# Arc welding robot arm, ready to weld

### Who needs it and why
- Builders of welding cells serve steel fabricators who can't find enough welders. The work is frames, brackets and pipe joints.
- They buy on yearly framework contracts, 1,500 arms a year in all. They want a six-axis arm delivered with its wire feeder and torch, so that little is fitted on site.

### What it must do
- Carry 6 kg at the tool flange, with the load's centre up to 150 mm ahead of the flange and 100 mm off its middle.
- Reach 1632 mm from the base axis to the wrist centre.
- Turn at least 300° on its base, and turn the torch at least 450° without unwinding, for pipe joints.
- With each axis moved alone: at least 170°/s on the three main axes and 350°/s on the three wrist axes.
- Weld at 350 A with 1.2 mm wire.
- Keep the torch cable, 24 mm thick, where fixtures can't catch it.
- Hold its pose when the power fails.

### What it must fit
- Existing pedestals, with four M16 anchors on a 250 mm square.

### Surroundings and rules
- Spatter, grinding dust and air from 0 to 45 °C; protection to IP54.
- ISO 10218-1 for industrial robots.
- The welding circuit stays insulated from the arm's frame.

### Mass and cost
- At most 165 kg with feeder and torch, for a small workshop crane.
- At most €12,000 to make, without controller and welding source.

---

## Reach and loads

The axes are J1 (base) to J6 (flange). J2 lies 150 mm ahead of J1, the lower arm is 600 mm long, and the forearm's axis runs 200 mm above J3 with the wrist centre 860 mm along it. Reach is 150 + 600 + √(860² + 200²) = 1633 mm.

The flange lies 100 mm from J5. The load therefore asks 6 × 9.81 × √(0.25² + 0.10²) = 16 N m of J5, and 6 × 9.81 × 0.10 = 6 N m of J6.

## The torch cable decides the layout

| Question | Taken | Rejected | Why it loses |
|---|---|---|---|
| Feeder | behind the elbow, in line with J4 | on the pedestal | The wire is pushed about 1.5 m from the elbow. From the pedestal, the heights of shoulder, arm and elbow add 1.25 m, and the joints' loops more. |
| Torch cable | through hollow J4 and J6 | outside, on hooks | A cable beside the axis winds round the torch over 450°. On the axis it only twists. |
| Wrist | beam on one side | fork | Two such beams would be 2 × 104 = 208 mm wide. One beam and the head take about 150 mm, and the cable can be laid in from the open side. |
| Wrist gearing | hypoid sets in our own housings | three hollow precision reducers | The cost aim. One hypoid mesh gives 50 to 75 to 1, and its ring gear is hollow anyway. |
| Large housings | sand castings | milled from block | The cost aim. 1,500 a year pays for patterns, and hollow links would turn mostly to chips. |

J4 is sized from the inside out. The cable runs in a guide tube of 35 mm bore. Outside that lie the wrist motors' leads, then a liner of 55 mm bore, then the turning sleeve of 60 mm bore. The spindle round it runs in two 90 × 115 mm angular bearings. At the flange a standing liner leaves 44 mm clear.

## What each axis needs and gets

Link masses are estimates.

| Axis | Drive | Needs, N m | Rated / peak, N m | Motor speed at full joint speed |
|---|---|---|---|---|
| J1 | 2.5 kW, spur pair, hollow cycloidal reducer, 109:1 | inertia only | 490 / 1225 | 3,810 of 4,000 rpm |
| J2 | 2.5 kW, cycloidal, 120:1 | (16 × 0.3 + 20 × 0.65 + 10 × 0.45 + 14 × 1.15 + 3 × 1.49 + 6 × 1.71) × 9.81 ≈ 520, arm stretched level | 567 / 1417 | 3,800 of 4,000 |
| J3 | 0.75 kW, cycloidal, 136:1 | (14 × 0.55 + 3 × 0.89 + 6 × 1.11) × 9.81 ≈ 170, forearm level | 215 / 612 | 4,760 of 5,000 |
| J4 | 0.4 kW, spur pair and hypoid, 74:1 | 16, plus the one-sided forearm | 44 / 110 | 4,950 of 5,000 |
| J5 | 0.4 kW, 1:1 spur pair and hypoid, 75:1 | 16, plus the head | 35 / 70 | 5,000 of 5,000 |
| J6 | 0.4 kW, 1:1 spur pair, hypoid and mitre, 50:1 | 6 | 12 / 24 | 5,000 of 5,000 |

Under this load J2 keeps only about 8% of its rating in reserve, on estimated masses. Its peak is 2.5 times as high, so I leave out a balancer until links and cables are weighed and the sum is redone. The stretched arm has about 70 kg m² round J1, so the peak torque brings it to 210°/s in 3.67 × 70 / 1225 = 0.2 s.

## Links and wrist

**Base and turret.** The J1 motor stands 75 mm off the axis, which leaves the middle free for cables. The reducer's own bearings carry the arm.

**Lower arm.** It sits on one side of turret and elbow, so with the arm level the weight beyond it twists it. A second wall, 8 mm thick, closes it to a box, and the harness lies in a trough outside that wall. Three holes, cast at 32 mm and bored to 36, let the core stand on pegs.

**Forearm.** A 5 mm web parts the torch cable from the J5 and J6 motors. Six M5 screws hold the wrist. At 3 g, load and head bend that joint with 3 × 9.81 × (6 × 0.39 + 3 × 0.17) = 84 N m, and the wrist housing adds about 10. I estimate that the joint opens at about 300 N m, which is still to be tested.

**Wrist.** Two ring gears face each other on the J5 axis. One turns the head. The other turns a cross shaft, whose mitre gear drives a hollow one on the flange. J6's motor therefore also turns when J5 moves.

**Stops.** J2 and J3 meet polyurethane buffers. For J1 a steel dog meets one, and bends at about 30 kN. A full-speed run carries ½ × 70 × 3.67² = 470 J, which the dog takes up in some 8°; it is then renewed. J4 to J6 have no stops; only the controller limits them.

## Pieces, and what their processes ask

| Pieces | Material | Process |
|---|---|---|
| Base | cast iron | sand cast over a core, milled |
| Turret, lower arm, elbow, forearm, hood, wrist housing and head | A356 | sand cast, milled; 1.5° draft on most walls, 3 mm stock on most machined faces |
| Gear cases; round covers | 6061-T6 | milled; turned |
| Spur gears | 16MnCr5 | hobbed, case-hardened, bore or seat ground |
| Cable tube, bearing cup, plain shafts | C45 | turned; seal tracks hardened |
| J4 spindle, cross shaft, J5 hub, J6 housing, flange | 42CrMo4 | turned; all but the J6 housing ground where bearings or seals run |
| Brackets, retainers, connector plate | S235 | laser-cut, some bent |
| Stop dog | S355 | laser-cut |
| Thin covers | DC01 | laser-cut, some bent |
| Liners, guide tube | acetal | turned from tube |
| Feeder's insulating plate | phenolic laminate | milled |
| Encoder caps, three an arm | PBT-GF30 | moulded; 4,500 a year pay for the tool |

Motors, reducers, hypoid and mitre sets, bearings, seals, connectors, feeder, torch and its mount are bought.

## Cables that twist

Twelve trunks make a bundle 32 mm across in J1's 36 mm liner. They lie once round the inside of the base. About 0.9 m or more is free to twist, so ±170° makes about 170 / 0.9 = 189° a metre; the cable is ordered for 360°.

The wrist leads have about 0.55 m between the guide tube's flange and a grommet in the forearm's web. ±190° makes 190 / 0.548 = 347° a metre against the same 360°. That leaves only about 4%, so the free length must be measured on the first loom. Under 190 / 360 = 0.53 m, the leads must get longer or J4's range smaller. The torch cable can twist by 190 + 270 = 460° over about 1 m, which is to be tested.

Outside J2 and J3 the harness runs in open loops.

## Assembly and service

1. The J1 reducer is bolted to the turret on the bench. Both go onto the base over the cable tube and are screwed on from inside the base; dog and J1 motor follow.
2. The lower arm comes with both its reducers; the J2 motor follows and hides the carrier's screws.
3. The elbow is built on the bench with spindle, forearm and J4 drive, then bolted on; the J3 motor follows.
4. The J6 drive goes into the forearm's bay. The wrist comes with the J5 motor, and its drive shaft is led into a coupling in view.
5. Covers, grease and oil, feeder and torch come last. Once the torch cable and its hoses are in, a canopy goes over them between feeder and elbow. The harness goes in along the way: its wrist leads must pass J4 before the guide tube, and lie in the forearm's bay before the J6 drive.

A gauge pin sets the zero of J1 to J4; J5 and J6 have marks. The backup cells sit in a box behind the base.

## Check against the brief

| Target | Verdict |
|---|---|
| 6 kg, offset as given | To be tested. The ratings of J4 to J6 are estimates, which the gears' makers must confirm. J2 keeps about 8% with the forearm level; dipped by 13°, the forearm asks some 15 N m more, and the cables' weight may use up the rest. Above 567 N m, J2 needs a balancer or a larger reducer |
| Reach 1632 mm | Met, 1633 mm |
| Base 300°, torch 450° | Met, 340° and 540°; cable life to be tested |
| 170°/s and 350°/s, axes alone | Met: 190°/s or more, and 400°/s or more |
| 350 A, 1.2 mm wire | Contact tip made for 1.2 mm wire, torch neck rated 350 A, welding plug 400 A; cable and torch mount to be tested |
| Torch cable out of reach of fixtures | Missed in part: it is open for about 255 mm between hood and wrist head. Another 65 mm at the feeder would lie bare; a canopy of 1.5 mm steel, screwed to the J4 cover, shields them above and on both sides. They stay open below, where leads and hoses come up, some 130 mm above the feeder's bracket. The cable's bow is to be tested. Before release the stretch at the wrist must get a guard, which the model doesn't have: its shape has to be worked out from that bow and J5's swing, and may cost J5 a good part of its ±140° |
| Holds its pose without power | Every joint's motor has a brake; to be tested |
| Pedestal | Met, four 18 mm holes on 250 mm |
| 0 to 45 °C | To be tested. In a wrist at 65 °C the flange's liner grows 49.4 × 0.00011 × 45 = 0.24 mm, of 0.6 mm play |
| IP54 | To be tested |
| ISO 10218-1 | To be assessed with the controller |
| Insulated welding circuit | Feeder and torch stand on insulators; to be tested |
| 165 kg | Not shown yet: 147 kg and some 9 kg of cables and grease make 156 kg, only about 5% under the limit and by estimate; to be weighed |
| €12,000 | Not costed. The sand castings and hypoid sets serve it, but all pieces and the assembly must be priced before release |

Three more weak spots stay open until the buyers have been asked about them. With J5 at 400°/s in the adding direction, J6 has only 200°/s left. The wrist motors have hardly any speed in reserve. After a full-speed run into J1's stop, the dog must be replaced.

design.py (build123d, millimetres) builds the pieces and their assembly, and ends with product, the parts list, where each made piece names the folder of its shop programs. Its other words: bodies: what moves as one, the first standing still; joins: how the copies of a body hold; joints: a tree, each at 0 in the pose drawn; flexible: thin and springy; couples: gears, screws, belts and cables; cables: drawn only; order: each copy with the way it comes from, and how far; show: about six seconds of the product at work; stands: false if it is held, hung or bolted down; mounted: what a wall, door or bench holds; yearly: how many are made in a year; spec: the ratings, loads, sizes and flows of such a product; drives: what moves each axis; tools: tool points with their payload. Part 1 of 5:

FILE: design.py
"""Six-axis arc welding robot with a hollow wrist: 6 kg, 1632 mm, with wire feeder and torch.

Each link has a frame on its own axis: X forward, Y to the motor side, Z up.
Round pieces are drawn along Z, at the stations of the axis that they sit on.
"""

import math
from collections import defaultdict, namedtuple
from functools import cache

from build123d import *


X, Y, Z, O = Vector(1, 0, 0), Vector(0, 1, 0), Vector(0, 0, 1), Vector(0, 0, 0)

SHOULDER_X, SHOULDER_Z, ARM_L, ELBOW_Z, FOREARM_L, FLANGE_X = 150, 450, 600, 200, 860, 100
ARM_LEAN, FOREARM_RISE, WRIST_BEND = -29.3, 34.3, -140
J2_RANGE, J3_RANGE = (-90, 160), (-85, 190)  # J3 counts from square to the lower arm; against the horizon, J2 adds to it

# Castings and fits
DRAFT, STOCK, EDGE_R = 1.5, 3, 3
LEAD, PILOT_PLAY, COVER_PLAY, PRESS, K5 = 0.5, 0.04, 0.14, 0.06, 0.01  # K5: the interference of a bearing seat
GROOVE_W, GROOVE_DEPTH = 2.7, 1.6  # squeezes an O-ring of 2 mm cord by 20%
SCREW_RING_D, THIN_CORD = 7.4, 1.5
DOWEL_SLOT_L, SEAT_RELIEF = 6, 0.3
BUFFER_D, BUFFER_H, OVERRUN = 25, 12, 1.5  # J1 to J3 meet their buffers at least so many degrees past their ranges
GAUGE_D, EAR_D = 6, 16  # with its axis at zero, a gauge pin slides through a reamed hole in each of the two links

# Base
FOOT, FOOT_H, ANCHOR_PITCH, BASE_H = 283, 18, 250, 230
BASE_LOW, BASE_HIGH = (141, -116, 108), (124, -110, 96)  # front radius, rear face, half width at the rear
BASE_WALL, BASE_ROOF = 12, 23
BASE_REAR, STOP_X = -118, 125
BOX_W, BOX_H, BOX_D, BOX_WALL, BOX_Z, PLATE_T, BATTERY_Z = 160, 80, 37, 3, 166, 4, 74
POWER_SOCKET_Y, SIGNAL_SOCKET_Y, BASE_WINDOW, SPACER_L, TRUNK_CLAMP_T = -48, 6, (128, 56), 35, 16
BATTERY_LEAD_D, BATTERY_LEAD = 4, Vector(BASE_REAR, 0, BATTERY_Z + 20)

# Turret
TURRET_R, TURRET_Z, J1_SEAT_Z, J1_MOTOR_ANGLE = 134, 282, 358, 110
CHEEK_Y, RIM_Y, J2_SEAT_Y = -25, 35, 12
EYE_D, EYE_L, EYES = 10, 17, [Vector(196, 0, 538), Vector(-166, -30, 317)]  # slung from both, a sling on each side of the arm, with J2 at -30 and J3 at -60
CHEEK = [(232, 518), (216, 535), (90, 535), (68, 513), (68, 360), (50, 325), (50, 286), (152, 286), (232, 392)]
CHEEK_POCKET = [(220, 512), (210, 522), (93, 522), (80, 509), (80, 306), (151, 306), (220, 394)]
J1_MODULE, J1_PINION_TEETH, J1_WHEEL_TEETH = 1.5, 23, 77
J1_GEAR_Z, J1_GEAR_W, J1_BEARING_Z, J1_SEAL_Z, TUBE_D = 292, 12, 307, 319, 45
GEAR_PILOT_D, GEAR_PILOT_L, TUBE_BORE, TUBE_RING_Z = 60, 4, 40, 233
TUBE_FLANGE_D, TUBE_TOP, TUBE_LINER_BORE, TUBE_LINER_COLLAR_D = 58, 328, 36, 48
BUNG_D, BUNG_T, BUNG_Y, TRUNK_LEAN = 46, 12, -10, 18  # the trunks leave the turret leaning away from the J1 motor
GUARD_Y, GUARD_Z, GUARD_TOP, GUARD_HALF = -40, 323, 497, 46
GUARD_T, GUARD_WINDOW, LOOP_CLAMP, LOOP_CLAMP_H = 5, (60, 348, 422), Vector(0, -92, 351), 40  # window: width, bottom, top
DOG_X, DOG_T, DOG_Z = -113, 20, (BASE_H + 2, 322)
DOG_TIP_W, DOG_W = 12, 24  # J1's stop dog bends at about 30 kN, and so takes up a run at full speed within 8 degrees; it is then renewed

# Lower arm
ARM_HALF, ARM_LOW_R, ARM_HIGH_R, ARM_WAIST = 56, 85, 71, (200, 480)
J2_FACE_Y, J3_FACE_Y, ARM_IN_Y, ARM_OUT_Y = -68, -78, -102, -170
ARM_PARTING, ARM_FLOOR_Y, ARM_WALL = -108, -111, 11
ARM_FLANK, ARM_HOLE_D, ARM_HOLES = 14, 36, (162, 302, 442)
ARM_DECK_Y, ARM_DECK_T, ARM_CORE_D = -147, 8, 32  # a second wall closes the arm to a box, under the harness trough
CLAMPS_Z, CLAMP_Y = (294, 418), -198
HARNESS_D, HARNESS_X, HARNESS_Y, HARNESS_CLAMPS_Z = 20, 13.5, -159, (232, 488)  # a power run and a signal run
Lug = namedtuple("Lug", "inner outer half_angle top buffer_r pad")  # top, pad: the Y of the lug's top and of its buffers' seat
J2_LUG, J3_LUG = Lug(90, 120, 26, -50, 104, -47), Lug(77, 98, 24, -64, 88, -61)

# Elbow
ELBOW_IN_Y, NECK_Z, NECK_REAR, NECK_FRONT, NECK_Y = -28, 92, 38, 162, 88
BARREL_REAR, BARREL_FRONT, J4_MARK_Y = 66, 176, -8
BARREL = [(88, -34), (88, 40), (32, 97), (0, 98), (-32, 97), (-77, 45), (-77, -40), (-42, -84), (0, -85), (56, -84)]
BARREL_NOSE = [(60, -23), (60, 35), (28, 69), (0, 70), (-28, 69), (-60, 33), (-60, -27), (-27, -64), (0, -65), (23, -64)]
J4_ROOM_D, J4_BEARING_X, J4_SEAL_X, J4_BORE, SLEEVE_D, J4_RING_PILOT_D = 132, 134, 168, 62, 65, 70
J4_CUP_D, J4_CUP_FLANGE_T, J4_CUP_END, J4_SHOULDER_D, BOND_PLAY = 119, 4, 162.5, 106, 0.1
J4_PINION_X, J4_OFFSET, J4_RING_SEAT_X, SLEEVE_BORE = 105, 40, 122, 60
GUIDE_D, GUIDE_BORE, GUIDE_FLANGE_T, LEAD_LINER_BORE, POWER_LEAD_D, SIGNAL_LEAD_D = 39, 35, 8, 55, 7, 5
COVER_T, COVER_IN_Y, COVER_Y = 1.5, -36, 95
ELBOW_COVER = [(47, -56), (114, -56), (114, 14), (NECK_FRONT + COVER_T / 2, 62), (NECK_FRONT + COVER_T / 2, 85)]

# Forearm and wrist
ROOT_X, ROOT_T, SWELL_X, HOOD_END, CASE_X, WRIST_X = 177, 12, (350, 405), 625, 720, 745
HALF_H, HOOD_Y, HOOD_SEAM_Y, WEB_Y, BEAM_Y = 51.5, 43, 2, -26, -101
WRIST_R, WRIST_IN_Y, WRIST_OUT_Y, WRIST_PARTING, FACET_R = 51, -47, -99, -64, 14
JOINT_HALF = 53.5  # a low band round the wrist's joint gives its six screws their walls
HEAD_R, HEAD_IN_Y, HEAD_SEAT_Y, HEAD_OUT_Y, HEAD_X, WRIST_BORE = 50, -25.5, -41, -46, 59, 50
HEAD_WALL_X, SCOOP_Y, RIB_X, RIB_Y, RIB_Z = (24, 28), -58, -20, -19.5, (30.5, 37)
J5_ROOM_D, J5_BEARING_Y, J5_PINION_Y, J6_PINION_Y, HYPOID_OFFSET, J6_MOTOR_X = 86, -62, -77, -80, 25, 545
MITRE_MODULE, MITRE_TEETH, MITRE_FACE, MITRE_ROOM_D, J6_PILOT_D, J6_BEARING_X = 1.5, 46, 5.5, 74, 82, 56
MITRE_NOSE, MITRE_BACKLASH, MITRE_LIP, J5_RETAINER_T, HUB_SPIGOT_D = 31.5, 0.02, (34.5, 39), 5, 31
DRIVE_SLOTS_W = (3, 3.1)  # of the flange's mitre gear: the close slot drives, the other shares an overload
FLANGE_D, FLANGE_PCD = 62, 56  # hollow tool flange: 62 spigot, 8 x M4 on 56, 4 mm dowel hole

# Spur stages and hypoid pinions of J4 to J6
SMALL_TEETH, LARGE_TEETH, SHAFT_D, HUB_D, HUB_L, TEETH_W, BACKLASH = 20, 28, 9, 16, 5.5, 7, 0.08  # module 1
CASE_T, CASE_FLOOR, RETAINER_W, RETAINER_T, RETAINER_ROOM, PINION_KEY_Z = 25, 6, 34, 3, 5.2, -9.2
J6_CASE_T, J6_LID_T, J6_CASE_Y = 23, 8, -34
Teeth = namedtuple("Teeth", "start end d depth")  # the toothed head of a hypoid pinion; d: over its tips; depth: how far it reaches into its ring
J4_TEETH, J5_TEETH, J6_TEETH, TIP_PLAY = Teeth(61, 85, 14.6, 2.8), Teeth(81, 100, 11, 1.6), Teeth(81, 100, 12, 2.4), 0.2
PINION_SEAL_BACK, NEEDLE_BACK = 32, 25  # how far behind its head the seal and the needle bearing begin
NEEDLE_SEAT_D = 20.97  # 21 R6: a drawn cup takes its size and grip from its bore, here in light alloy

# Encoder
CAP_HALF, CAP_H, CAP_WALL, CAP_DRAFT, CAP_PCD, CAP_PLUG_Z, CAP_RIB_Y, CAP_RIB_H = 38, 32, 3, 4, 84, 19, 12, 14
BOARD_D, BOARD_T, BOARD_PCD, BOARD_Z, BOARD_SOCKET_X = 60, 1.6, 48, 5.5, 21
ROTOR_END, MAGNET_SEAT = 1, 0.5  # a shallow seat centres the magnet, and leaves its poles clear of the steel shaft

# Feeder and torch
BRACKET_T, BRACKET_Z, BRACKET_Y, INSULATOR_T = 8, 59, (6, 124), 15
ADAPTER_D, ADAPTER_X, MOUNT_D, MOUNT_END, BOOT_END, HOLDER_D = 85, (93, 116), 88, 168, 187, 53
MOUNT_SPIGOT_D, MOUNT_PCD, MOUNT_FLANGE_T, MOUNT_WALL = 66, 75, 8, 2
NECK_X, NECK_BEND_X, NECK_R, NECK_ANGLE = 261, 466, 60, 35
CANOPY_X, CANOPY_HALF, CANOPY_Z, CANOPY_EAR = (-40, 55), 50, (180, 317), (66, 181, 219)  # shields the torch cable between feeder and elbow, 10 mm clear of the insulated feeder's couplings; ear: tip, bottom, top

Motor = namedtuple("Motor", "name half flat length flange pilot spigot pcd shaft shoulder reach bearing")
LARGE = Motor("Large", 65, 28, 161, 12, 110, 5.5, 145, 16, 28, 58, (25, 52, 15))
MEDIUM = Motor("Medium", 45, 18, 135, 8, 80, 4.5, 100, 16, 28, 58, (20, 42, 12))
SMALL = Motor("Small", 30, 14, 88, 6, 50, 2.5, 70, SHAFT_D, 3, 17, (10, 26, 8))
Reducer = namedtuple("Reducer", "flange body spigot carrier flange_t spigot_l length input_end")
OUTLET_R = 36  # the grease hole in the end caps of J2 and J3
J2_RV, J3_RV = Reducer(159, 133, 130, 118, 22, 15, 48, 12), Reducer(133, 112, 110, 94, 20, 9, 54, 10)
J1_RV_D, J1_RV_SPIGOT, J1_RV_CARRIER, J1_RV_FOOT, J1_RV_BORE, J1_RV_Z = 222, 182, 170, 140, 48, 227
B6800, B6812, B7812, B71818, RB4510, MR126 = (10, 19, 5), (60, 78, 10), (60, 78, 10), (90, 115, 13), (45, 70, 10), (6, 12, 4)
J1_SEAL, J4_SEAL, J4_REAR_SEAL, J5_SEAL, J6_SEAL = (TUBE_D, 55, 7), (95, 110, 7), (SLEEVE_D, 80, 8), (50, 60, 4), (65, 75, 5)
B7201, HK1512, B71902, PINION_SEAL, CROSS_SEAL = (12, 32, 10), (15, 21, 12), (15, 28, 7), (15, 24, 5), (18, 24, 4)
Wave = namedtuple("Wave", "bore outside strip fitted waves")
J1_WAVE, J6_WAVE, WAVE_BITE = Wave(69, 77.6, 0.6, 2, 4), Wave(15, 18.8, 0.2, 1, 3), 0.15  # wave washers behind the floating bearings
COUPLING_D, COUPLING_L, COUPLING_HUB_L = 20, 20, 9.2
LOCK_NUT_D, LOCK_NUT_W, PLUG_NUT_T = 22, 4, 3  # KM1 bearing nut; the encoder plug's own nut
SMALL_KEY, MITRE_KEY, LARGE_KEY = (3, 8, 1.8), (5, 10, 3), (5, 20, 3)  # DIN 6885: width, length, depth in the shaft
Plug = namedtuple("Plug", "thread pitch stub nut body height outlet")
POWER_PLUG, BRAKE_PLUG, SMALL_PLUG = Plug(28, 1.5, 6, 36, 30, 44, 42), Plug(16, 1, 6, 24, 20, 28, 30), Plug(12, 1, 4, 16, 14, 13, 24)
STRAIGHT_PLUG, SOCKET_PITCH = Plug(12, 1, 7, 17, 14, 24, 0), 21
WASHER_T = 1.6
END_WASHER_D, END_WASHER_T = 19.5, 3  # clamps the input gear of J1 to J3 against its motor's shoulder
PITCH = {2.5: 0.45, 3: 0.5, 4: 0.7, 5: 0.8, 6: 1, 8: 1.25, 10: 1.5, 12: 1.75, 16: 2}
CLEARANCE = {2.5: 2.9, 3: 3.4, 4: 4.5, 5: 5.5, 6: 6.6, 8: 9, 10: 11, 16: 18}
COUNTERBORE = {3: 6.5, 4: 8, 5: 10, 6: 11, 8: 14.5, 10: 18, 16: 28}
HEAD = {2.5: (4.5, 2), 3: (5.5, 2.5), 4: (7, 3), 5: (8.5, 4), 6: (10, 5), 8: (13, 6), 10: (16, 8), 12: (18, 10), 16: (24, 14)}

# ---------------------------------------------------------------- features

Holes = namedtuple("Holes", "name kind spots up d depth pitch fit", defaults=[0, "H7"])  # kind: drill, tap, ream, flat or sink
Seat = namedtuple("Seat", "name at up d depth rough lead", defaults=[0, LEAD])  # a bore; rough: what is open before
Pocket = namedtuple("Pocket", "name at up w h r depth angle", defaults=[0])
Facing = namedtuple("Facing", "name at up w h stock")
Gland = namedtuple("Gland", "name at up d")  # a groove for an O-ring in a flat face; d: its outer diameter
Groove = namedtuple("Groove", "root z width")  # a turned groove


class Screws(namedtuple("Screws", "name kind d length spots up grip")):
    """A set of like screws, whose heads bear at spots and which clamp a thickness grip."""

    def through(self, sunk=0):
        mouths = [p + self.up * sunk for p in self.spots]
        holes = [Holes(self.name, "drill", mouths, self.up, CLEARANCE[self.d], self.grip + sunk + 0.5)]
        if sunk:
            holes.append(Holes(self.name, "flat", mouths, self.up, COUNTERBORE[self.d], sunk))
        if self.kind == "Sunk":
            holes.append(Holes(self.name, "sink", mouths, self.up, 2.24 * self.d, 1.12 * self.d))
        return holes

    def passing(self, below):
        """The holes through a piece that lies so far below the heads."""
        return self._replace(spots=[p - self.up * below for p in self.spots], grip=self.grip - below).through()[0]

    def tapped(self, depth=0):
        pitch = PITCH[self.d]
        mouths = [p - self.up * self.grip for p in self.spots]
        return Holes(self.name, "tap", mouths, self.up, self.d, depth or math.ceil(self.length - self.grip + 1.6 * pitch), pitch)


def face(at, up, toward=None):
    return Plane(at, x_dir=toward or (Y if abs(up.X) > 0.9 else X - up * up.X), z_dir=up)


def around(at, up, pcd, count, start=0):
    return [face(at, up).from_local_coords(Vector(pcd / 2, 0).rotate(Axis.Z, start + k * 360 / count)) for k in range(count)]


def grid(xs, ys, zs):
    return [Vector(x, y, z) for x in xs for y in ys for z in zs]


def seen_from(plane, *sets):
    """Holes of a link, in the coordinates of the piece that lies on plane."""
    return [h._replace(spots=[plane.to_local_coords(p) for p in h.spots], up=plane.to_local_coords(plane.origin + h.up)) for h in sets]


def laid_on(plane, holes):
    """Holes of the piece that lies on plane, in the coordinates of its link."""
    return holes._replace(spots=[plane.from_local_coords(p) for p in holes.spots], up=plane.from_local_coords(holes.up) - plane.origin)


def outline(points, radius=0):
    """A polygon with rounded corners."""
    points = list(points)
    if sum(a[0] * b[1] - a[1] * b[0] for a, b in zip(points, points[1:] + points[:1])) < 0:
        points.reverse()
    with BuildSketch() as sketch:
        Polygon(*points, align=None)
        if radius:
            fillet(sketch.vertices(), radius)
    return sketch.sketch


def oblong(u0, u1, v0, v1, radius=0):
    return outline([(u0, v0), (u1, v0), (u1, v1), (u0, v1)], radius)


def octagon(half, flat, radius=0):
    return outline([(half, -flat), (half, flat), (flat, half), (-flat, half), (-half, flat), (-half, -flat), (-flat, -half), (flat, -half)], radius)


def faceted(half):
    return octagon(half, half * math.tan(math.pi / 8), FACET_R)


def disc(d, u=0, v=0):
    with BuildSketch() as sketch:
        with Locations((u, v)):
            Circle(d / 2)
    return sketch.sketch


def both_sides(points):
    return [*points, *((u, -v) for u, v in reversed(points))]


def across_x(x):
    return Plane.YZ.offset(x)


def across_y(y):
    return Plane.XZ.offset(-y)


def across_z(z):
    return Plane.XY.offset(z)


def drafted(sketch, height, edge=EDGE_R, draft=DRAFT):
    """A pad that narrows upward, with a rounded top edge."""
    with BuildPart() as pad:
        extrude(sketch, height, taper=draft)
        if edge:
            fillet(pad.faces().sort_by(Axis.Z)[-1].edges(), edge)
    return pad.part


def slab(sketch, y0, y1, parting=0, edge=EDGE_R, draft=DRAFT):
    """An XZ outline on the parting plane, drawn with draft to y0 and to y1."""
    with BuildPart() as body:
        if y0 < parting:
            add(drafted(sketch, parting - y0, edge * (parting - y0 > edge), draft))
        if y1 > parting:
            add(drafted(sketch, y1 - parting, edge * (y1 - parting > edge), draft).mirror(Plane.XY))
    return across_y(parting) * body.part


def hollow(sketch, floor, mouth, edge=EDGE_R, draft=2):
    """A cast pocket along Y, whose floor has the XZ outline and whose walls open toward the mouth."""
    with BuildSketch() as wide:
        add(sketch)
        offset(amount=abs(mouth - floor) * math.tan(math.radians(draft)))
    return slab(wide.sketch, min(floor, mouth), max(floor, mouth), mouth, edge, draft)


def corners(part, inside=True):
    """The sharp inside or outside edges of a casting."""
    sides = defaultdict(list)
    for side in part.faces():
        for edge in side.edges():
            sides[edge].append(side.normal_at(edge @ 0.5))
    return [edge for edge, (a, *b) in sides.items() if b and a.get_angle(b[0]) > 20 and part.solid().is_inside(edge @ 0.5 + (a - b[0]).normalized() * 0.3) == inside]


def steps(z, *runs):
    """A turned contour from z upward; a run is (diameter, end) or (first diameter, last diameter, end)."""
    points = []
    for *d, end in runs:
        points += [p for p in ((d[0] / 2, z), (d[-1] / 2, end)) if p not in points]
        z = end
    return points


def half_section(outside, inside=None, lead=LEAD):
    """The (r, z) corners of a turned piece, with a lead-in chamfer on each square outer edge."""
    low, high = outside[0][1], outside[-1][1]
    if not isinstance(inside, list):
        inside = steps(low, (inside or 0, high))
    ring, points = [Vector(p) for p in outside + inside[::-1]], []
    for a, b, c in zip(ring[-1:] + ring, ring, ring[1:] + ring[:1]):
        come, go = (b - a).normalized(), (c - b).normalized()
        size = min(lead, (b - a).length / 2.5, (c - b).length / 2.5)
        points += [b - come * size, b + go * size] if size and b.X and come.cross(go).Z > 0.999 else [b]
    return [(p.X, p.Y) for p in points]


def turn(section, mode=Mode.ADD):
    revolve(Plane.XZ * outline(section), Axis.Z, mode=mode)


def rod(at, way, d, length, mode=Mode.ADD):
    extrude(face(at, way) * disc(d), length, mode=mode)


def drill_depth(holes):
    """How deep the drill's full diameter goes."""
    return holes.depth + {"tap": 2 * holes.pitch, "ream": 1}.get(holes.kind, 0)


def drill_size(holes):
    return round(holes.d - {"tap": holes.pitch - 0.001, "ream": 0.1 if holes.d < 13 else 0.5}.get(holes.kind, 0), 1)


def cutter(cut):
    """What a machined feature takes away, with its mouth on z = 0."""
    with BuildPart() as tool:
        if isinstance(cut, Facing):
            extrude(oblong(-cut.w / 2, cut.w / 2, -cut.h / 2, cut.h / 2), cut.stock + 1)
        elif isinstance(cut, Pocket):
            extrude(oblong(-cut.w / 2, cut.w / 2, -cut.h / 2, cut.h / 2, cut.r).moved(Rot(Z=cut.angle)), -cut.depth)
        elif isinstance(cut, Gland):
            turn(half_section(steps(-GROOVE_DEPTH, (cut.d, 0)), cut.d - 2 * GROOVE_W, 0))
        elif isinstance(cut, Seat):
            mouth = [(cut.d / 2, -cut.lead)] * bool(cut.lead) + [(cut.d / 2 + cut.lead, 0)]
            turn([(0, -cut.depth), (cut.d / 2, -cut.depth), *mouth, (0, 0)])
        elif cut.kind == "sink":
            turn([(0, -cut.depth), (cut.d / 2, 0), (0, 0)])
        else:
            core, deep = (cut.d if cut.d - drill_size(cut) < 0.2 else drill_size(cut)) / 2, drill_depth(cut)
            point = 0 if cut.kind == "flat" else core / math.tan(math.radians(59))
            widened = [(core, -cut.depth), (cut.d / 2, -cut.depth)] * (core < cut.d / 2)
            turn([(0, -deep - point), (core, -deep), *widened, (cut.d / 2, 0), (0, 0)])
    return tool.part


def machine(cuts):
    for cut in cuts:
        tool = cutter(cut)
        with Locations(*[face(p, cut.up) for p in (cut.spots if isinstance(cut, Holes) else [cut.at])]):
            add(tool, mode=Mode.SUBTRACT)


def folded(path, thickness, radius):
    """The section of a sheet whose middle follows path, bent to an inside radius."""
    with BuildSketch() as sketch:
        with BuildLine():
            FilletPolyline(*path, radius=radius + thickness / 2)
        trace(line_width=thickness)
    return sketch.sketch


def gear_outline(module, teeth):
    """Involute teeth of 20 degrees, one of them on +X."""
    pitch, alpha = module * teeth / 2, math.radians(20)
    base, root, tip = pitch * math.cos(alpha), pitch - 1.25 * module, pitch + module

    def flank(r, k, side):
        roll = math.acos(min(base / r, 1))
        half = (math.pi * module / 2 - BACKLASH) / (2 * pitch) + math.tan(alpha) - alpha - math.tan(roll) + roll
        return Vector(r, 0).rotate(Axis.Z, k * 360 / teeth + side * math.degrees(half))

    start, edges = max(base, root), []
    for k in range(teeth):
        for side in (-1, 1):
            edges.append(Edge.make_three_point_arc(*(flank(r, k, side) for r in (start, pitch, tip))))
            if start > root:
                edges.append(Edge.make_line(flank(root, k, side), flank(start, k, side)))
        edges += [Edge.make_line(flank(tip, k, -1), flank(tip, k, 1)), Edge.make_line(flank(root, k, 1), flank(root, k + 1, -1))]
    return Face(Wire(edges))


def cut_teeth(module, teeth, z0, z1):
    with BuildSketch() as gaps:
        Circle(module * (teeth / 2 + 2))
        add(gear_outline(module, teeth), mode=Mode.SUBTRACT)
    extrude(across_z(z0) * gaps.sketch, z1 - z0, dir=Z, mode=Mode.SUBTRACT)


def keyway_top(key, d):
    return d / 2 + key[0] - key[2] + 0.2


def hub_keyway(key, d, z0, z1, angle=0):
    extrude(Pos(0, 0, z0) * Rot(0, 0, angle) * oblong(0, keyway_top(key, d), -key[0] / 2, key[0] / 2), z1 - z0, mode=Mode.SUBTRACT)


def key_shape(key):
    with BuildSketch() as sketch:
        SlotOverall(key[1], key[0], rotation=90)
    return sketch.sketch


def shaft_keyway(key, d, z, angle=0):
    extrude(Pos(0, 0, z) * Rot(0, 0, angle) * (across_x(d / 2 - key[2]) * key_shape(key)), key[0], mode=Mode.SUBTRACT)


def ring_groove(d, z):
    """The groove for an O-ring in a spigot that enters a bore d."""
    return Groove(d - 2 * GROOVE_DEPTH, z, GROOVE_W)


def plunge(groove):
    turn(half_section(steps(groove.z - groove.width / 2, (groove.root + 4, groove.z + groove.width / 2)), groove.root, 0), Mode.SUBTRACT)


# ---------------------------------------------------------------- axes and screws

ALONG_X, ALONG_Y = face(O, X), face(O, Y)
J1_MOTOR = Vector(J1_MODULE * (J1_PINION_TEETH + J1_WHEEL_TEETH) / 2, 0, J1_SEAT_Z).rotate(Axis.Z, J1_MOTOR_ANGLE)
J2_AT, J3_AT, J4_AT, J5_AT = Vector(SHOULDER_X, 0, SHOULDER_Z), Z * ARM_L, Z * ELBOW_Z, X * FOREARM_L
J2_MOTOR = J2_AT + Y * J2_SEAT_Y
J2_FACE, J3_FACE = Y * J2_FACE_Y, J3_AT + Y * J3_FACE_Y
J4_PINION = Vector(J4_PINION_X, J4_OFFSET, NECK_Z)
J4_MOTOR = J4_PINION - X * (SMALL_TEETH + LARGE_TEETH) / 2 - Z * CASE_T
J5_PINION, J6_PINION = Vector(WRIST_X, J5_PINION_Y, HYPOID_OFFSET), Vector(WRIST_X, J6_PINION_Y, -HYPOID_OFFSET)
J5_MOTOR = J5_PINION - X * CASE_T + (Y * SMALL_TEETH).rotate(Axis.X, -46)
J6_SHAFT = Vector(J6_MOTOR_X, J6_PINION_Y, -HYPOID_OFFSET)
J6_MOTOR = J6_SHAFT + (Y * LARGE_TEETH).rotate(Axis.X, 59)
J6_LID_X = J6_MOTOR_X + J6_CASE_T
PINION_JOURNAL = 2 * B7201[2]
PLATE = face(Vector(BASE_REAR - BOX_D, 0, BOX_Z), -X, -Y)
BATTERY = face(Vector(BASE_REAR, 0, BATTERY_Z), -X, -Y)


def motor_screws(motor, at, up, d, length):
    return Screws("motor screws", "Cap", d, length, around(at + up * motor.flange, up, motor.pcd, 4, 45), up, motor.flange)


def retainer_screws(at, up):
    return Screws("retainer screws", "Button", 3, 10, around(at + up * RETAINER_T, up, 39, 4, 45), up, RETAINER_T)


def buffer_screws(at, lug, low, high):
    """Two screws whose sleeved heads stop a lug, which swings from low to high about Y, counted from +Z."""
    beyond = lug.half_angle + OVERRUN + math.degrees(math.asin(BUFFER_D / 2 / lug.buffer_r))
    return Screws("buffer screws", "Cap", 12, 25, [at + Vector(0, lug.pad, lug.buffer_r).rotate(Axis.Y, a) for a in (low - beyond, high + beyond)], -Y, 0)


def toward(at, up, other, turned_by=0):
    """The plane of a shaft whose key points at another shaft."""
    way = other - at
    return face(at, up, (way - up * way.dot(up)).normalized().rotate(Axis(O, up), turned_by))


ANCHORS = Screws("anchor bolts", "Cap", 16, 40, grid(*[(-ANCHOR_PITCH / 2, ANCHOR_PITCH / 2)] * 2, [FOOT_H - 2]), Z, FOOT_H - 2)
STOP_SCREW = Screws("stop screw", "Cap", 12, 25, [Vector(STOP_X, 0, BASE_H)], Z, 0)  # class 12.9; the turret's dog meets its buffer just past the range of J1
DOG_SCREWS = Screws("dog screws", "Cap", 6, 25, grid([DOG_X - 13], [0], (294, 311)), -X, 13)
PLATE_SCREWS = Screws("plate screws", "Cap", 5, 50, grid([PLATE.origin.X - PLATE_T], (-71, 71), (BOX_Z - 31, BOX_Z + 31)), -X, BOX_D + PLATE_T)
EARTH_SCREW = Screws("earth screw", "Cap", 5, 12, [Vector(BASE_REAR - 1, -69.5, BOX_Z + 8)], -X, 1)
SOCKETS = {"Power socket": (POWER_SOCKET_Y, 33), "Signal socket": (SIGNAL_SOCKET_Y, 23)}  # place and width: neither takes the other's plug
SOCKET_SCREWS = Screws("socket screws", "Cap", 4, 8, grid([PLATE.origin.X - PLATE_T - 4], [y + s * (w / 2 - 4.5) for y, w in SOCKETS.values() for s in (-1, 1)], (BOX_Z - 29, BOX_Z + 29)), -X, 4)
TRUNK_SCREWS = Screws("trunk clamp screws", "Cap", 5, 50, grid([PLATE.origin.X - PLATE_T], (-21, 27), [BOX_Z - 2]), -X, PLATE_T + SPACER_L)
BATTERY_SCREWS = Screws("battery box screws", "Cap", 4, 12, grid([BASE_REAR - 5], (-61, 61), (BATTERY_Z - 19, BATTERY_Z + 19)), -X, 5)
BATTERY_LID_SCREWS = Screws("battery lid screws", "Cap", 4, 10, grid([BASE_REAR - 33], (-62, 62), [BATTERY_Z]), -X, 3)
J1_CARRIER_SCREWS = Screws("carrier screws", "Cap", 10, 35, around(Z * (J1_RV_Z - 18), Z, 110, 9), -Z, 18)
J1_CASE_SCREWS = Screws("reducer screws", "Cap", 8, 45, around(Z * (TURRET_Z - 30), Z, 204, 12, 5), -Z, 30)
J1_GEAR_SCREWS = Screws("gear screws", "Cap", 5, 12, around(Z * (J1_GEAR_Z + 6), Z, 84, 6), Z, 6)
J1_MOTOR_SCREWS = motor_screws(LARGE, J1_MOTOR, Z, 8, 25)
GUARD_SCREWS = Screws("guard screws", "Cap", 6, 16, grid((-36, 36), [GUARD_Y - 28], [GUARD_Z + GUARD_T]), Z, GUARD_T)
LOOP_SCREWS = Screws("loop clamp screws", "Cap", 5, 35, grid((-31, 31), [LOOP_CLAMP.Y], [GUARD_Z + GUARD_T + 30.6]), Z, 30.6)
J2_CARRIER_SCREWS = Screws("carrier screws", "Cap", 10, 30, around(J2_AT + J2_FACE + Y * (J2_RV.length + 15), Y, 84, 9), Y, 15)
J2_CASE_SCREWS = Screws("J2 reducer screws", "Cap", 6, 35, around(J2_FACE + Y * J2_RV.flange_t, Y, 146, 16), Y, J2_RV.flange_t)
J2_MOTOR_SCREWS = motor_screws(LARGE, J2_MOTOR, Y, 8, 25)
J2_BUFFERS, J3_BUFFERS = buffer_screws(J2_AT, J2_LUG, *J2_RANGE), buffer_screws(O, J3_LUG, *(180 + a for a in J3_RANGE))
J3_CASE_SCREWS = Screws("J3 reducer screws", "Cap", 5, 30, around(J3_FACE + Y * J3_RV.flange_t, Y, 123, 16), Y, J3_RV.flange_t)
J3_CARRIER_SCREWS = Screws("carrier screws", "Cap", 8, 25, around(Y * (J3_FACE_Y + J3_RV.length + 10), Y, 62, 9), Y, 10)
J3_MOTOR_SCREWS = motor_screws(MEDIUM, O, Y, 6, 20)
ARM_SCREWS_Z = (276, 436)
ARM_COVER_SCREWS = Screws("cover screws", "Cap", 5, 12, grid([-30], [ARM_OUT_Y - 2], ARM_SCREWS_Z), -Y, 2)
RAIL_SCREWS = Screws("rail screws", "Cap", 5, 12, grid([30], [ARM_OUT_Y - 4], ARM_SCREWS_Z), -Y, 4)
CLAMP_SCREWS = Screws("clamp screws", "Cap", 6, 16, grid([42], [CLAMP_Y + 10], CLAMPS_Z), X, 2)
HARNESS_SCREWS = Screws("harness clamp screws", "Button", 4, 8, grid([0], [ARM_OUT_Y - 2], [z + s for z in HARNESS_CLAMPS_Z for s in (-5, 5)]), -Y, 2)
J4_RETAINER_SCREWS = Screws("retainer screws", "Cap", 3, 16, around(J4_AT + X * (J4_BEARING_X - 3), X, 125, 12, 15), -X, 3 + J4_CUP_FLANGE_T)
J4_COVER_SCREWS = Screws("cover screws", "Cap", 4, 16, around(J4_AT + X * (BARREL_REAR - 6), X, 142, 8, 22.5), -X, 6)
CANOPY_SCREWS = Screws("canopy screws", "Button", 4, 8, grid([BARREL_REAR - 6 - COVER_T], (-58, 58), (ELBOW_Z - 12, ELBOW_Z + 12)), -X, COVER_T)
ROOT_SCREWS = Screws("forearm screws", "Cap", 5, 65, around(X * J4_RING_SEAT_X, X, 80, 8, 22.5), -X, ROOT_X - J4_RING_SEAT_X)
J4_CASE_SCREWS = Screws("gear case screws", "Cap", 5, 35, grid((45, 140), (18, 76), [NECK_Z - CASE_T]), -Z, CASE_T)
J4_MOTOR_SCREWS = motor_screws(SMALL, J4_MOTOR, -Z, 4, 12)
J4_PINION_SCREWS = retainer_screws(J4_PINION, -Z)
J4_DOWELS = grid((45, 150), [47], [NECK_Z])
J4_RING_X, J4_COVER_X = BARREL_REAR + 4, BARREL_REAR - 20
GUIDE_X = J4_COVER_X - GUIDE_FLANGE_T
GUIDE_SCREWS = Screws("guide tube screws", "Cap", 4, 16, around(J4_AT + X * GUIDE_X, X, 71, 3), -X, GUIDE_FLANGE_T)
CLIP_AT = Vector(88, -78, 136)  # holds the welding cable out of the lower arm's sweep
CLIP_SCREW = Screws("clip screw", "Cap", 6, 12, [CLIP_AT + Vector(0, -1, 32)], -Y, 2)
WRAP_SCREWS = Screws("cover screws", "Button", 4, 8, grid([NECK_FRONT + COVER_T], (30, 64), [NECK_Z - 15]), X, COVER_T)
ROOT_DOWELS = grid([ROOT_X], [0], (-39, 39))
HOOD_SCREWS = Screws("hood screws", "Cap", 5, 20, grid((212, 560), [HOOD_SEAM_Y + 11], (-41, 41)), Y, 11)
BAY_SCREWS = Screws("cover screws", "Button", 4, 8, grid((424, 518, 612, 696), [BEAM_Y - 2], (-42, 42)), -Y, 2)
BLANKING_SCREWS = Screws("blanking screws", "Button", 4, 8, grid([CASE_X - 9], [WEB_Y], (-39, 39)), Y, 0)
J6_CASE_SCREWS = Screws("J6 case screws", "Sunk", 4, 16, grid((J6_MOTOR_X + 6, J6_LID_X - 6), [WEB_Y], (-16, 16)), Y, WEB_Y - J6_CASE_Y)
J6_LID_SCREWS = Screws("lid screws", "Cap", 4, 10, [Vector(J6_LID_X + 4, y, z) for y, z in ((-91, 2), (-57, -27), (-54, 19))], X, 4)
J6_CASE_DOWELS = grid([J6_LID_X - 6], [J6_CASE_Y], (-24.5, 24.5))
J6_LID_DOWELS = [Vector(J6_LID_X, -78, 21), Vector(J6_LID_X, -43, -4)]
J5_MOTOR_SCREWS, J6_MOTOR_SCREWS = motor_screws(SMALL, J5_MOTOR, -X, 4, 12), motor_screws(SMALL, J6_MOTOR, -X, 4, 12)
WRIST_SCREWS = Screws("wrist screws", "Cap", 5, 45, grid([WRIST_X + 7], (-38, -55), (-46, 46)), X, CASE_T + 7)
CORNER_SCREWS = Screws("outer wrist screws", "Cap", 5, 60, grid([WRIST_X + 22], [-87], (-47, 47)), X, CASE_T + 22)
CASE_DOWELS, WRIST_DOWELS = grid([CASE_X], [-71], (-46, 46)), grid([WRIST_X], [-40], (-14, 14))
J5_PINION_SCREWS, J6_PINION_SCREWS = retainer_screws(J5_PINION, -X), retainer_screws(J6_PINION, -X)
J5_RETAINER_SCREWS = Screws("retainer screws", "Sunk", 3, 12, around(J5_AT + Y * (J5_BEARING_Y - J5_RETAINER_T), Y, 77, 12, 15), -Y, J5_RETAINER_T)
WRIST_COVER_SCREWS = Screws("cover screws", "Sunk", 3, 12, around(J5_AT + Y * (WRIST_OUT_Y - 5), Y, 92, 8, 22.5), -Y, 5)
J5_RING_SCREWS = Screws("ring gear screws", "Cap", 4, 12, around(Y * (J5_BEARING_Y - 6), Y, 38, 8), -Y, 6)
HEAD_SCREW_R = 43.5
HEAD_SCREWS = Screws("head screws", "Cap", 4, 16, [Vector(HEAD_SCREW_R, HEAD_SEAT_Y + 11, 0).rotate(Axis.Y, 72 + 54 * k) for k in range(5)], Y, 11)
HEAD_DOWELS = [Vector(HEAD_SCREW_R, HEAD_SEAT_Y, 0).rotate(Axis.Y, a) for a in (-99, 99)]
J6_SCREWS = Screws("housing screws", "Cap", 5, 12, grid([HEAD_X + 5], (-34, 34), (-34, 34)), X, 5)
TOOL_SCREWS = Screws("tool screws", "Cap", 4, 10, around(X * (FLANGE_X + 4), X, FLANGE_PCD, 8, 22.5), X, 4)
TOOL_DOWEL = [Vector(FLANGE_X, 0, FLANGE_PCD / 2)]
FLANGE_GEAR, FLANGE_GEAR_PCD, FLANGE_TAIL = toward(O, X, -Y, 180 / MITRE_TEETH), (WRIST_BORE + B7812[0]) / 2, MITRE_LIP[1] + 0.5
FLANGE_GEAR_SCREWS = Screws("gear screws", "Cap", 2.5, 10, around(X * MITRE_LIP[0], X, FLANGE_GEAR_PCD, 8, 22.5), -X, FLANGE_TAIL - MITRE_LIP[0])
FLANGE_GEAR_DOWELS = around(X * FLANGE_TAIL, X, FLANGE_GEAR_PCD, 2)  # the screws clamp the inner rings of J6, the dowels carry its torque
MOUNT_SCREWS = Screws("mount screws", "Cap", 4, 16, around(X * (ADAPTER_X[1] + MOUNT_FLANGE_T), X, MOUNT_PCD, 6, 45), X, MOUNT_FLANGE_T)
MOUNT_DOWEL, SLEEVE_WAY = around(X * ADAPTER_X[1], X, MOUNT_PCD, 1, 75), Y.rotate(Axis.X, 15)
SLEEVE_SCREW = Screws("sleeve screw", "Button", 3, 10, [X * 160 + SLEEVE_WAY * MOUNT_D / 2], SLEEVE_WAY, MOUNT_WALL)
BRACKET_SCREWS = Screws("feeder bracket screws", "Cap", 8, 20, grid([NECK_REAR - BRACKET_T], (39, 66), [NECK_Z + 16]), -X, BRACKET_T)
TIE_POINTS = Screws("hose tie screws", "Cap", 6, 12, grid((-213, -144, -104), [BRACKET_Y[1]], [31]), Y, 0)
INSULATOR_SCREWS = Screws("insulator screws", "Cap", 6, 20, grid((-210, -125), (45, 85), [BRACKET_Z - BRACKET_T]), -Z, BRACKET_T)
FEEDER_SCREWS = Screws("feeder screws", "Button", 6, 12, grid((-220, -125), (-45, 110), [BRACKET_Z + 9.4]), -Z, INSULATOR_T - 9.4)
DRIVE_SCREWS = Screws("drive screws", "Cap", 6, 16, grid((-195, -115), [-19], [BRACKET_Z + INSULATOR_T + 7]), -Z, 5)
TURRET_JUNCTION, ELBOW_JUNCTION = face(Vector(0, GUARD_Y, 432), Y), face(Vector(102, -42, 104), -Y)
JUNCTION_SCREWS = Screws("junction screws", "Cap", 4, 30, grid((-34, 34), [0], [24]), Z, 24)
CAP_SCREWS = Screws("cap screws", "Cap", 3, 8, around(Z * CAP_WALL, Z, CAP_PCD, 4, 45) + grid((-41, 41), [-18], [CAP_WALL]), Z, CAP_WALL)
BOARD_SCREWS = Screws("board screws", "Cap", 3, 8, around(Z * (BOARD_Z + BOARD_T), Z, BOARD_PCD, 3, 60), Z, BOARD_T)


def dowel_holes(spots, up, depth=5.5, d=4):
    return Holes("dowels", "ream", spots, up, d, depth)


def hole_and_slot(spots, up, depth=5.5, d=4):
    """For two dowels: a reamed hole locates the piece, and a slot that points at it takes up the scatter of their distance."""
    hole, slot = spots
    way = face(hole, up).to_local_coords(slot)
    return [dowel_holes([hole], up, depth, d), Pocket("dowel slot", slot, up, DOWEL_SLOT_L, d, d / 2, depth, math.degrees(math.atan2(way.Y, way.X)))]


def pinion_bore(at, up, teeth):
    return [Seat("thrust bearings", at, up, B7201[1], PINION_JOURNAL), Holes("pinion way", "drill", [at], up, 18.5, teeth.start + 5),
            Holes("pinion seal", "ream", [at], up, PINION_SEAL[1], teeth.start - PINION_SEAL_BACK + PINION_SEAL[2]),
            Holes("needle bearing", "ream", [at], up, NEEDLE_SEAT_D, teeth.start - NEEDLE_BACK + HK1512[2], fit="= 21 R6")]


def zero_mark(at, up):
    """A dimple, which lines up with its mate across the joint when the axis is at zero."""
    return Holes("zero mark", "drill", [at + up * 0.5], up, 2, 1.5)


def gauge_hole(at, up, depth):
    return Holes("mastering pin", "ream", [at], up, GAUGE_D, depth)


# Where each gauge pin stands from its axis; those of J2 and J3 lie between the two buffers
J1_GAUGE, J4_GAUGE = (X * 123).rotate(Axis.Z, 225), (Y * 62.5).rotate(Axis.X, 151)
J2_GAUGE, J3_GAUGE = (Z * 91).rotate(Axis.Y, 180 + sum(J2_RANGE) / 2), (Z * 76).rotate(Axis.Y, sum(J3_RANGE) / 2)


def flush_port(name, at, up, way, way_d=4):
    """A port for a taper plug, and the drilled way behind it."""
    return [Holes(name, "tap", [at], up, 8, 10, 1), Holes(name, "drill", [at], up, way_d, way)]


def port(name, at, up, d, pitch, way, way_d=6):
    """A spot-faced, tapped port, and the drilled way behind it."""
    return [Holes(name, "flat", [at + up * 2], up, d + 6, 2), Holes(name, "tap", [at], up, d, 10, pitch), Holes(name, "drill", [at], up, way_d, way)]


# ---------------------------------------------------------------- base

def base_section(size, inset=0):
    """Round in front, with flanks that run on tangents to the square rear."""
    r, rear, half = size[0] - inset, size[1] + inset, size[2] - inset
    touch = Vector(r, 0).rotate(Axis.Z, math.degrees(math.atan2(half, rear) - math.acos(r / math.hypot(rear, half))))
    with BuildSketch() as sketch:
        with BuildLine():
            ThreePointArc((touch.X, -touch.Y), (r, 0), (touch.X, touch.Y))
            Polyline(*both_sides([(touch.X, touch.Y), (rear, half)]))
        make_face()
        fillet(sketch.vertices().group_by(Axis.X)[0], 22 - inset)
    return sketch.sketch


@cache
def base_body():
    with BuildPart() as part:
        loft([across_z(10) * base_section(BASE_LOW, 1.5), across_z(BASE_H + STOCK) * base_section(BASE_HIGH)], ruled=True)
        fillet(part.faces().sort_by(Axis.Z)[-1].edges(), 6)
        add(across_z(-STOCK) * drafted(oblong(-FOOT / 2, FOOT / 2, -FOOT / 2, FOOT / 2, 14), FOOT_H + STOCK, 2))
        add(drafted(oblong(BASE_REAR - 7, -90, -90, 90, 10), BOX_Z + 46, draft=1.2))
        fillet(corners(part), 5)
        add(drafted(disc(38, STOP_X - 3), BASE_H + STOCK, draft=1.2))
        fillet([e for e in corners(part) if 2 * FOOT_H < e.center().Z < BASE_H - 10], 5)
    return part.part


@cache
def base_room():
    with BuildPart() as part:
        loft([across_z(-STOCK) * base_section(BASE_LOW, BASE_WALL), across_z(BASE_H - BASE_ROOF) * base_section(BASE_HIGH, BASE_WALL + 1)], ruled=True)
        fillet(part.faces().sort_by(Axis.Z)[-1].edges(), 8)
    return part.part


J1_DRAIN = Vector(-9, -44, J1_RV_Z)  # old grease leaves through the carrier and the roof
BASE_PLUG = Vector(J1_DRAIN.X, -125.2, J1_RV_Z - 10)

BASE_CUTS = [
    Facing("foot", O, -Z, FOOT + 2, FOOT + 2, STOCK),
    Facing("top", Z * BASE_H, Z, 280, 256, STOCK),
    Seat("carrier pilot", Z * BASE_H, Z, J1_RV_FOOT, BASE_H - J1_RV_Z),
    Seat("tube flange seat", Z * J1_RV_Z, Z, TUBE_FLANGE_D, 3),
    Seat("liner collar seat", Z * (J1_RV_Z - 3), Z, TUBE_LINER_COLLAR_D + 0.4, 3, 0, 0),
    Seat("cable way", Z * (J1_RV_Z - 6), Z, TUBE_BORE, 15),
    *ANCHORS.through(3), *J1_CARRIER_SCREWS.through(3), STOP_SCREW.tapped(),
    Holes("grease way", "drill", [J1_DRAIN], Z, 4, 10), Holes("grease way O-ring", "flat", [J1_DRAIN], Z, SCREW_RING_D + 0.6, 1.2),
    *flush_port("J1 grease outlet", BASE_PLUG, -Y, J1_DRAIN.Y - BASE_PLUG.Y, 6.8), gauge_hole(J1_GAUGE + Z * BASE_H, Z, 10),
    Pocket("rear face", Vector(BASE_REAR - 8, 0, 132), -X, 204, 196, 12, 8),
    Pocket("cable window", Vector(BASE_REAR, 0, BOX_Z - 2), -X, *BASE_WINDOW, 12, 24),
    PLATE_SCREWS.tapped(), EARTH_SCREW.tapped(), BATTERY_SCREWS.tapped(), Holes("battery lead", "drill", [BATTERY_LEAD], -X, 8, 21),
]


def make_base():
    with BuildPart() as part:
        add(base_body())
        add(base_room(), mode=Mode.SUBTRACT)
        machine(BASE_CUTS)
    return part.part


# ---------------------------------------------------------------- turret

TURRET_PLUG = Vector(-10, TURRET_R + 1, 315)
J2_PLUG, J2_GLAND = Vector(141, -12, 534), Gland("carrier O-ring", J2_AT + J2_FACE + Y * J2_RV.length, -Y, 111)
TURRET_PADS = grid((-50, 50), [TURRET_R - 1], [296])
POCKET_BOSS, WITNESS_PAD = Vector(185, 14, 374), Vector(235, -8, SHOULDER_Z)
BUNG = Vector(0, BUNG_Y, J1_SEAT_Z)


def buffer_pad(buffers):
    a, b = buffers.spots
    with BuildSketch() as plan:
        SlotCenterPoint(((a.X + b.X) / 2, (a.Z + b.Z) / 2), (a.X, a.Z), BUFFER_D + 3)
    return slab(plan.sketch, a.Y - STOCK, 0)


def buffer_seat(buffers):
    a, b = buffers.spots
    return [Pocket("buffer seat", (a + b) / 2 - Y * STOCK, -Y, abs(a.X - b.X) + 32, abs(a.Z - b.Z) + 32, 11, STOCK), buffers.tapped()]


@cache
def turret_body():
    x, y = J1_MOTOR.X, J1_MOTOR.Y
    with BuildPart() as cheek:
        add(slab(outline(CHEEK, 8), CHEEK_Y - STOCK, 70))
        extrude(across_x(105) * outline([(70, 385), (RIM_Y, 480), (RIM_Y, 560), (90, 560), (90, 385)]), 140, mode=Mode.SUBTRACT)
        extrude(across_z(270) * outline([(30, RIM_Y), (105, RIM_Y), (125, 90), (30, 90)]), 290, mode=Mode.SUBTRACT)
        fillet(corners(cheek, inside=False), 2.5)
        add(hollow(outline(CHEEK_POCKET, 6), J2_SEAT_Y + STOCK, 80), mode=Mode.SUBTRACT)
        add(hollow(outline([(83, 309), (148, 309), (202, 380), (83, 380)], 5), 6, 20), mode=Mode.SUBTRACT)
        add(slab(oblong(150, 212, 526, EYES[0].Z + 2, 4), -16, 16))
        add(slab(disc(16, POCKET_BOSS.X, POCKET_BOSS.Z), 0, POCKET_BOSS.Y, edge=1.5))
        add(slab(oblong(226, WITNESS_PAD.X, SHOULDER_Z - 11, SHOULDER_Z + 11, 2.5), -18, 4, edge=1))
    with BuildPart() as boss:
        add(slab(oblong(x - 62, x + 62, 300, 350, 5), 0, y + 62, edge=0, draft=1.2))
        extrude(across_z(290) * outline([(x - 64, -70), (x + 64, -70), (x + 60, y + 60), (x - 60, y + 60)], 59), 70, mode=Mode.INTERSECT)
    with BuildPart() as part:
        turn([(0, 270), (TURRET_R, 270), (TURRET_R, 306), (112, 321), (0, 336)])
        fillet(part.edges().filter_by(GeomType.CIRCLE).filter_by_position(Axis.Z, 300, 330), 8)
        add(slab(oblong(-150, 150, TURRET_Z - 5, 350), -150, 150, edge=0, draft=1.2), mode=Mode.INTERSECT)
        pad = TURRET_PADS[1]
        half = [(pad.X + 14, 284), (pad.X + 14, 310), (pad.X - 14, 310), (pad.X - 14, 298)]
        add(slab(outline([*half, *((-u, v) for u, v in reversed(half))], 5), 100, pad.Y + 2, 100, 2))
        fillet(corners(part), EDGE_R)
        add([cheek.part, boss.part])
        add(slab(oblong(x - 69, x + 69, J1_SEAT_Z - 17, J1_SEAT_Z + 5, 5), 0, y + 66, edge=1.5, draft=1.2))
        fillet([e for e in corners(part) if J1_SEAT_Z - 18 < e.center().Z < J1_SEAT_Z and e.center().X < x + 69], 2)
        add(buffer_pad(J2_BUFFERS))
        add(slab(oblong(DOG_X - DOG_T - 2, -100, TURRET_Z - 4, DOG_Z[1] + 1, 4), -38, 38))
        add(slab(oblong(EYES[1].X - 16, -110, 289, EYES[1].Z + STOCK, 4), EYES[1].Y - 17, 0))
        add(slab(oblong(-31, 31, 320, J1_SEAT_Z + 3, 4), BUNG_Y - BUNG_D / 2 - 5, 0, edge=1.5))
        add(slab(disc(24, TURRET_PLUG.X, TURRET_PLUG.Z), 100, TURRET_PLUG.Y + 1, 100, 2))
    return part.part


@cache
def turret_room():
    with BuildPart() as part:
        turn(half_section(steps(270, (J1_RV_SPIGOT - 8, TURRET_Z + 2), (126, 122, J1_BEARING_Z - STOCK)), lead=3))
        rod(Vector(J1_MOTOR.X, J1_MOTOR.Y, 296), Z, 50, 76)
    return part.part


TURRET_CUTS = [
    Seat("reducer face", Z * (TURRET_Z - 6), -Z, J1_RV_D + 3, 6, 170, 0),
    Seat("reducer pilot", Z * TURRET_Z, -Z, J1_RV_SPIGOT, 6, 120),
    Seat("gear room", Z * (TURRET_Z + 6), -Z, 130, J1_BEARING_Z - TURRET_Z - 6, 0, 0),
    Seat("bearing seat", Z * J1_BEARING_Z, -Z, B6812[1], B6812[2] + J1_WAVE.fitted),
    Seat("seal seat", Z * J1_SEAL_Z, -Z, J1_SEAL[1], J1_SEAL[2]),
    Seat("tube way", Z * (J1_SEAL_Z + 7), -Z, TUBE_D + 3, 17, 0, 0),
    J1_CASE_SCREWS.tapped(),
    Pocket("J1 motor face", J1_MOTOR + Z * 6, Z, 148, 156, 11, 6),
    Seat("J1 motor pilot", J1_MOTOR, Z, LARGE.pilot, 6, 46),
    Seat("pinion room", J1_MOTOR - Z * 60, Z, 42, 11, 0, 0),
    Pocket("bung face", BUNG + Vector(0, -10, 4), Z, 76, 48, 11, 4),
    Seat("bung seat", BUNG, Z, BUNG_D, BUNG_T),
    Seat("cable exit", BUNG - Z * BUNG_T, Z, BUNG_D - 3, 4, 0, 0),
    Pocket("guard seat", Vector(0, GUARD_Y - 32.5, GUARD_Z + 10), Z, 2 * GUARD_HALF + 6, 68, 5.5, 10),
    Pocket("dog slot", Vector(EYES[1].X - 18, 0, 301), -X, DOG_W + 0.3, 76, 10.5, DOG_X - EYES[1].X + 18), DOG_SCREWS.tapped(),
    J1_MOTOR_SCREWS.tapped(20), GUARD_SCREWS.tapped(),
    Pocket("front eye pad", EYES[0] + Vector(-15, 0, STOCK + 1), Z, 76, 44, 11, STOCK + 1), Seat("rear eye pad", EYES[1] + Z * STOCK, Z, 34, STOCK, 0, 0),
    *[Holes("lifting eye", "tap", [p], Z, EYE_D, EYE_L + 3, PITCH[EYE_D]) for p in EYES],
    Seat("cheek face", J2_AT + Y * (CHEEK_Y - STOCK), -Y, 150, STOCK, 0, 0),
    Seat("carrier pilot", J2_AT + Y * CHEEK_Y, -Y, J2_RV.carrier, 5), J2_GLAND,
    Pocket("J2 motor face", J2_MOTOR + Y * 7, Y, 133, 133, 11, 7),
    Seat("J2 motor pilot", J2_MOTOR, Y, LARGE.pilot, 6),
    Seat("shaft way", J2_MOTOR - Y * 6, Y, 44, 27, 0, 0),
    *J2_CARRIER_SCREWS.through(11), J2_MOTOR_SCREWS.tapped(),
    *port("J1 grease port", TURRET_PLUG, Y, 10, 1, 50), *port("J2 grease port", J2_PLUG, Z, 10, 1, 67),
    Holes("cover pads", "flat", [p + Y * 2 for p in TURRET_PADS], Y, 16, 2), Holes("cover pads", "tap", TURRET_PADS, Y, 8, 12, 1.25),
    Holes("lead clamp boss", "tap", [POCKET_BOSS], Y, 6, 10, PITCH[6]), *buffer_seat(J2_BUFFERS),
    gauge_hole(J1_GAUGE + Z * (TURRET_Z - 4), -Z, 38), gauge_hole(J2_AT + J2_GAUGE + Y * J2_LUG.pad, -Y, 10), zero_mark(WITNESS_PAD, X),
]


def make_turret():
    with BuildPart() as part:
        add(turret_body())
        add(turret_room(), mode=Mode.SUBTRACT)
        machine(TURRET_CUTS)
    return part.part


# ---------------------------------------------------------------- lower arm

def arm_outline(inset=0):
    """Two round hubs, whose tangents run into a straight waist."""
    half, low, high = ARM_HALF - inset, ARM_LOW_R - inset, ARM_HIGH_R - inset

    def touch(r, rise):
        return Vector(r, 0).rotate(Axis.Z, math.degrees(math.atan2(rise, half) - math.acos(r / math.hypot(half, rise))))

    a, b = touch(low, ARM_WAIST[0]), touch(high, ARM_L - ARM_WAIST[1])
    with BuildSketch() as sketch:
        with BuildLine():
            ThreePointArc((-a.X, a.Y), (0, -low), (a.X, a.Y))
            FilletPolyline((a.X, a.Y), (half, ARM_WAIST[0]), (half, ARM_WAIST[1]), (b.X, ARM_L - b.Y), radius=150 + inset)
            ThreePointArc((b.X, ARM_L - b.Y), (0, ARM_L + high), (-b.X, ARM_L - b.Y))
            FilletPolyline((-b.X, ARM_L - b.Y), (-half, ARM_WAIST[1]), (-half, ARM_WAIST[0]), (-a.X, a.Y), radius=150 + inset)
        make_face()
    return sketch.sketch


def sector(lug, z, way):
    r0, r1, angle = lug[:3]
    with BuildSketch() as sketch:
        with Locations((0, z)):
            Circle(r1)
            Circle(r0, mode=Mode.SUBTRACT)
        reach = 2 * r1 * math.tan(math.radians(angle))
        add(outline([(0, z), (reach, z + way * 2 * r1), (-reach, z + way * 2 * r1)]), mode=Mode.INTERSECT)
        fillet(sketch.vertices(), 6)
    return sketch.sketch


def arm_prism(inset, y_out, y_in):
    """The arm's outline, with flanks that lean in toward the outer side."""
    with BuildPart() as part:
        add(slab(arm_outline(inset), y_out, ARM_PARTING, ARM_PARTING, 0, ARM_FLANK))
        add(slab(arm_outline(inset), ARM_PARTING, y_in, ARM_PARTING, 0))
    return part.part


def tongue(at, way):
    """The XZ outline of a cast ear round a gauge hole, which runs along way into its link."""
    middle = at + way.normalized() * 5
    with BuildSketch() as plan:
        SlotCenterPoint((middle.X, middle.Z), (at.X, at.Z), EAR_D)
    return plan.sketch


ARM_EARS = [J2_FACE + J2_GAUGE - Y * 3, J3_FACE + J3_GAUGE - Y * 3]


@cache
def arm_body():
    out = ARM_OUT_Y - STOCK
    side = [(J2_FACE_Y + STOCK, -120), (J2_FACE_Y + STOCK, 86), (ARM_IN_Y, 200), (ARM_IN_Y, 488), (J3_FACE_Y + STOCK, 528), (J3_FACE_Y + STOCK, 710),
            (-112, 710), (out, 520), (out, 200), (-112, -120)]
    with BuildPart() as part:
        add(arm_prism(0, out - 5, -55))
        extrude(across_x(-100) * outline(side, 18), 200, mode=Mode.INTERSECT)
        fillet([e for e in part.edges() if e.bounding_box().min.Y > ARM_PARTING + 1 and (e.geom_type != GeomType.LINE or abs(e.center().X) > 1)], 4)
        add(slab(sector(J2_LUG, 0, 1), ARM_PARTING, J2_LUG.top, ARM_PARTING))
        add(slab(sector(J3_LUG, ARM_L, -1), ARM_PARTING, J3_LUG.top, ARM_PARTING))
        fillet(corners(part), EDGE_R)
        for ear, way in zip(ARM_EARS, (J2_GAUGE, J3_GAUGE)):
            add(slab(tongue(ear, -way), ARM_PARTING, ear.Y, ARM_PARTING, 2))
    return part.part


J2_OUTLET, J3_OUTLET = Vector(0, -101, -OUTLET_R), Vector(0, -103, ARM_L + OUTLET_R)


@cache
def arm_trough():
    out, low, high = ARM_OUT_Y - 25, J2_OUTLET.Y - 2, J3_OUTLET.Y - 2
    floor = [(low, -120), (low, 45), (ARM_DECK_Y + 8, 90), (ARM_DECK_Y, 200), (ARM_DECK_Y, 545), (high, 585), (high, 710), (out - 30, 710), (out - 30, -120)]
    with BuildPart() as part:
        add(arm_prism(ARM_WALL, out, -70))
        extrude(across_x(-100) * outline(floor, 10), 200, mode=Mode.INTERSECT)
        for spot in ARM_COVER_SCREWS.spots + RAIL_SCREWS.spots:
            x = math.copysign(47.5, spot.X)
            add(slab(oblong(x - 23, x + 23, spot.Z - 10, spot.Z + 10, 9), ARM_OUT_Y - STOCK + 0.5, ARM_DECK_Y + 2, ARM_DECK_Y + 2, 0), mode=Mode.SUBTRACT)
    return part.part


@cache
def arm_room():  # the box's core stands on three pegs, through the holes of both walls
    roof = ARM_DECK_Y + ARM_DECK_T
    box = [(-99, 52), (-99, 90), (-86, 112), (ARM_FLOOR_Y, 198), (ARM_FLOOR_Y, 492), (-101, 520), (-101, 577), (roof, 541), (roof, 200), (roof + 8, 94)]
    with BuildPart() as part:
        add(arm_prism(ARM_WALL, ARM_OUT_Y, -70))
        extrude(across_x(-100) * outline(box, 5), 200, mode=Mode.INTERSECT)
        for z in ARM_HOLES:
            rod(Vector(0, -70, z), -Y, ARM_CORE_D, 90)
        add(arm_trough())
    return part.part
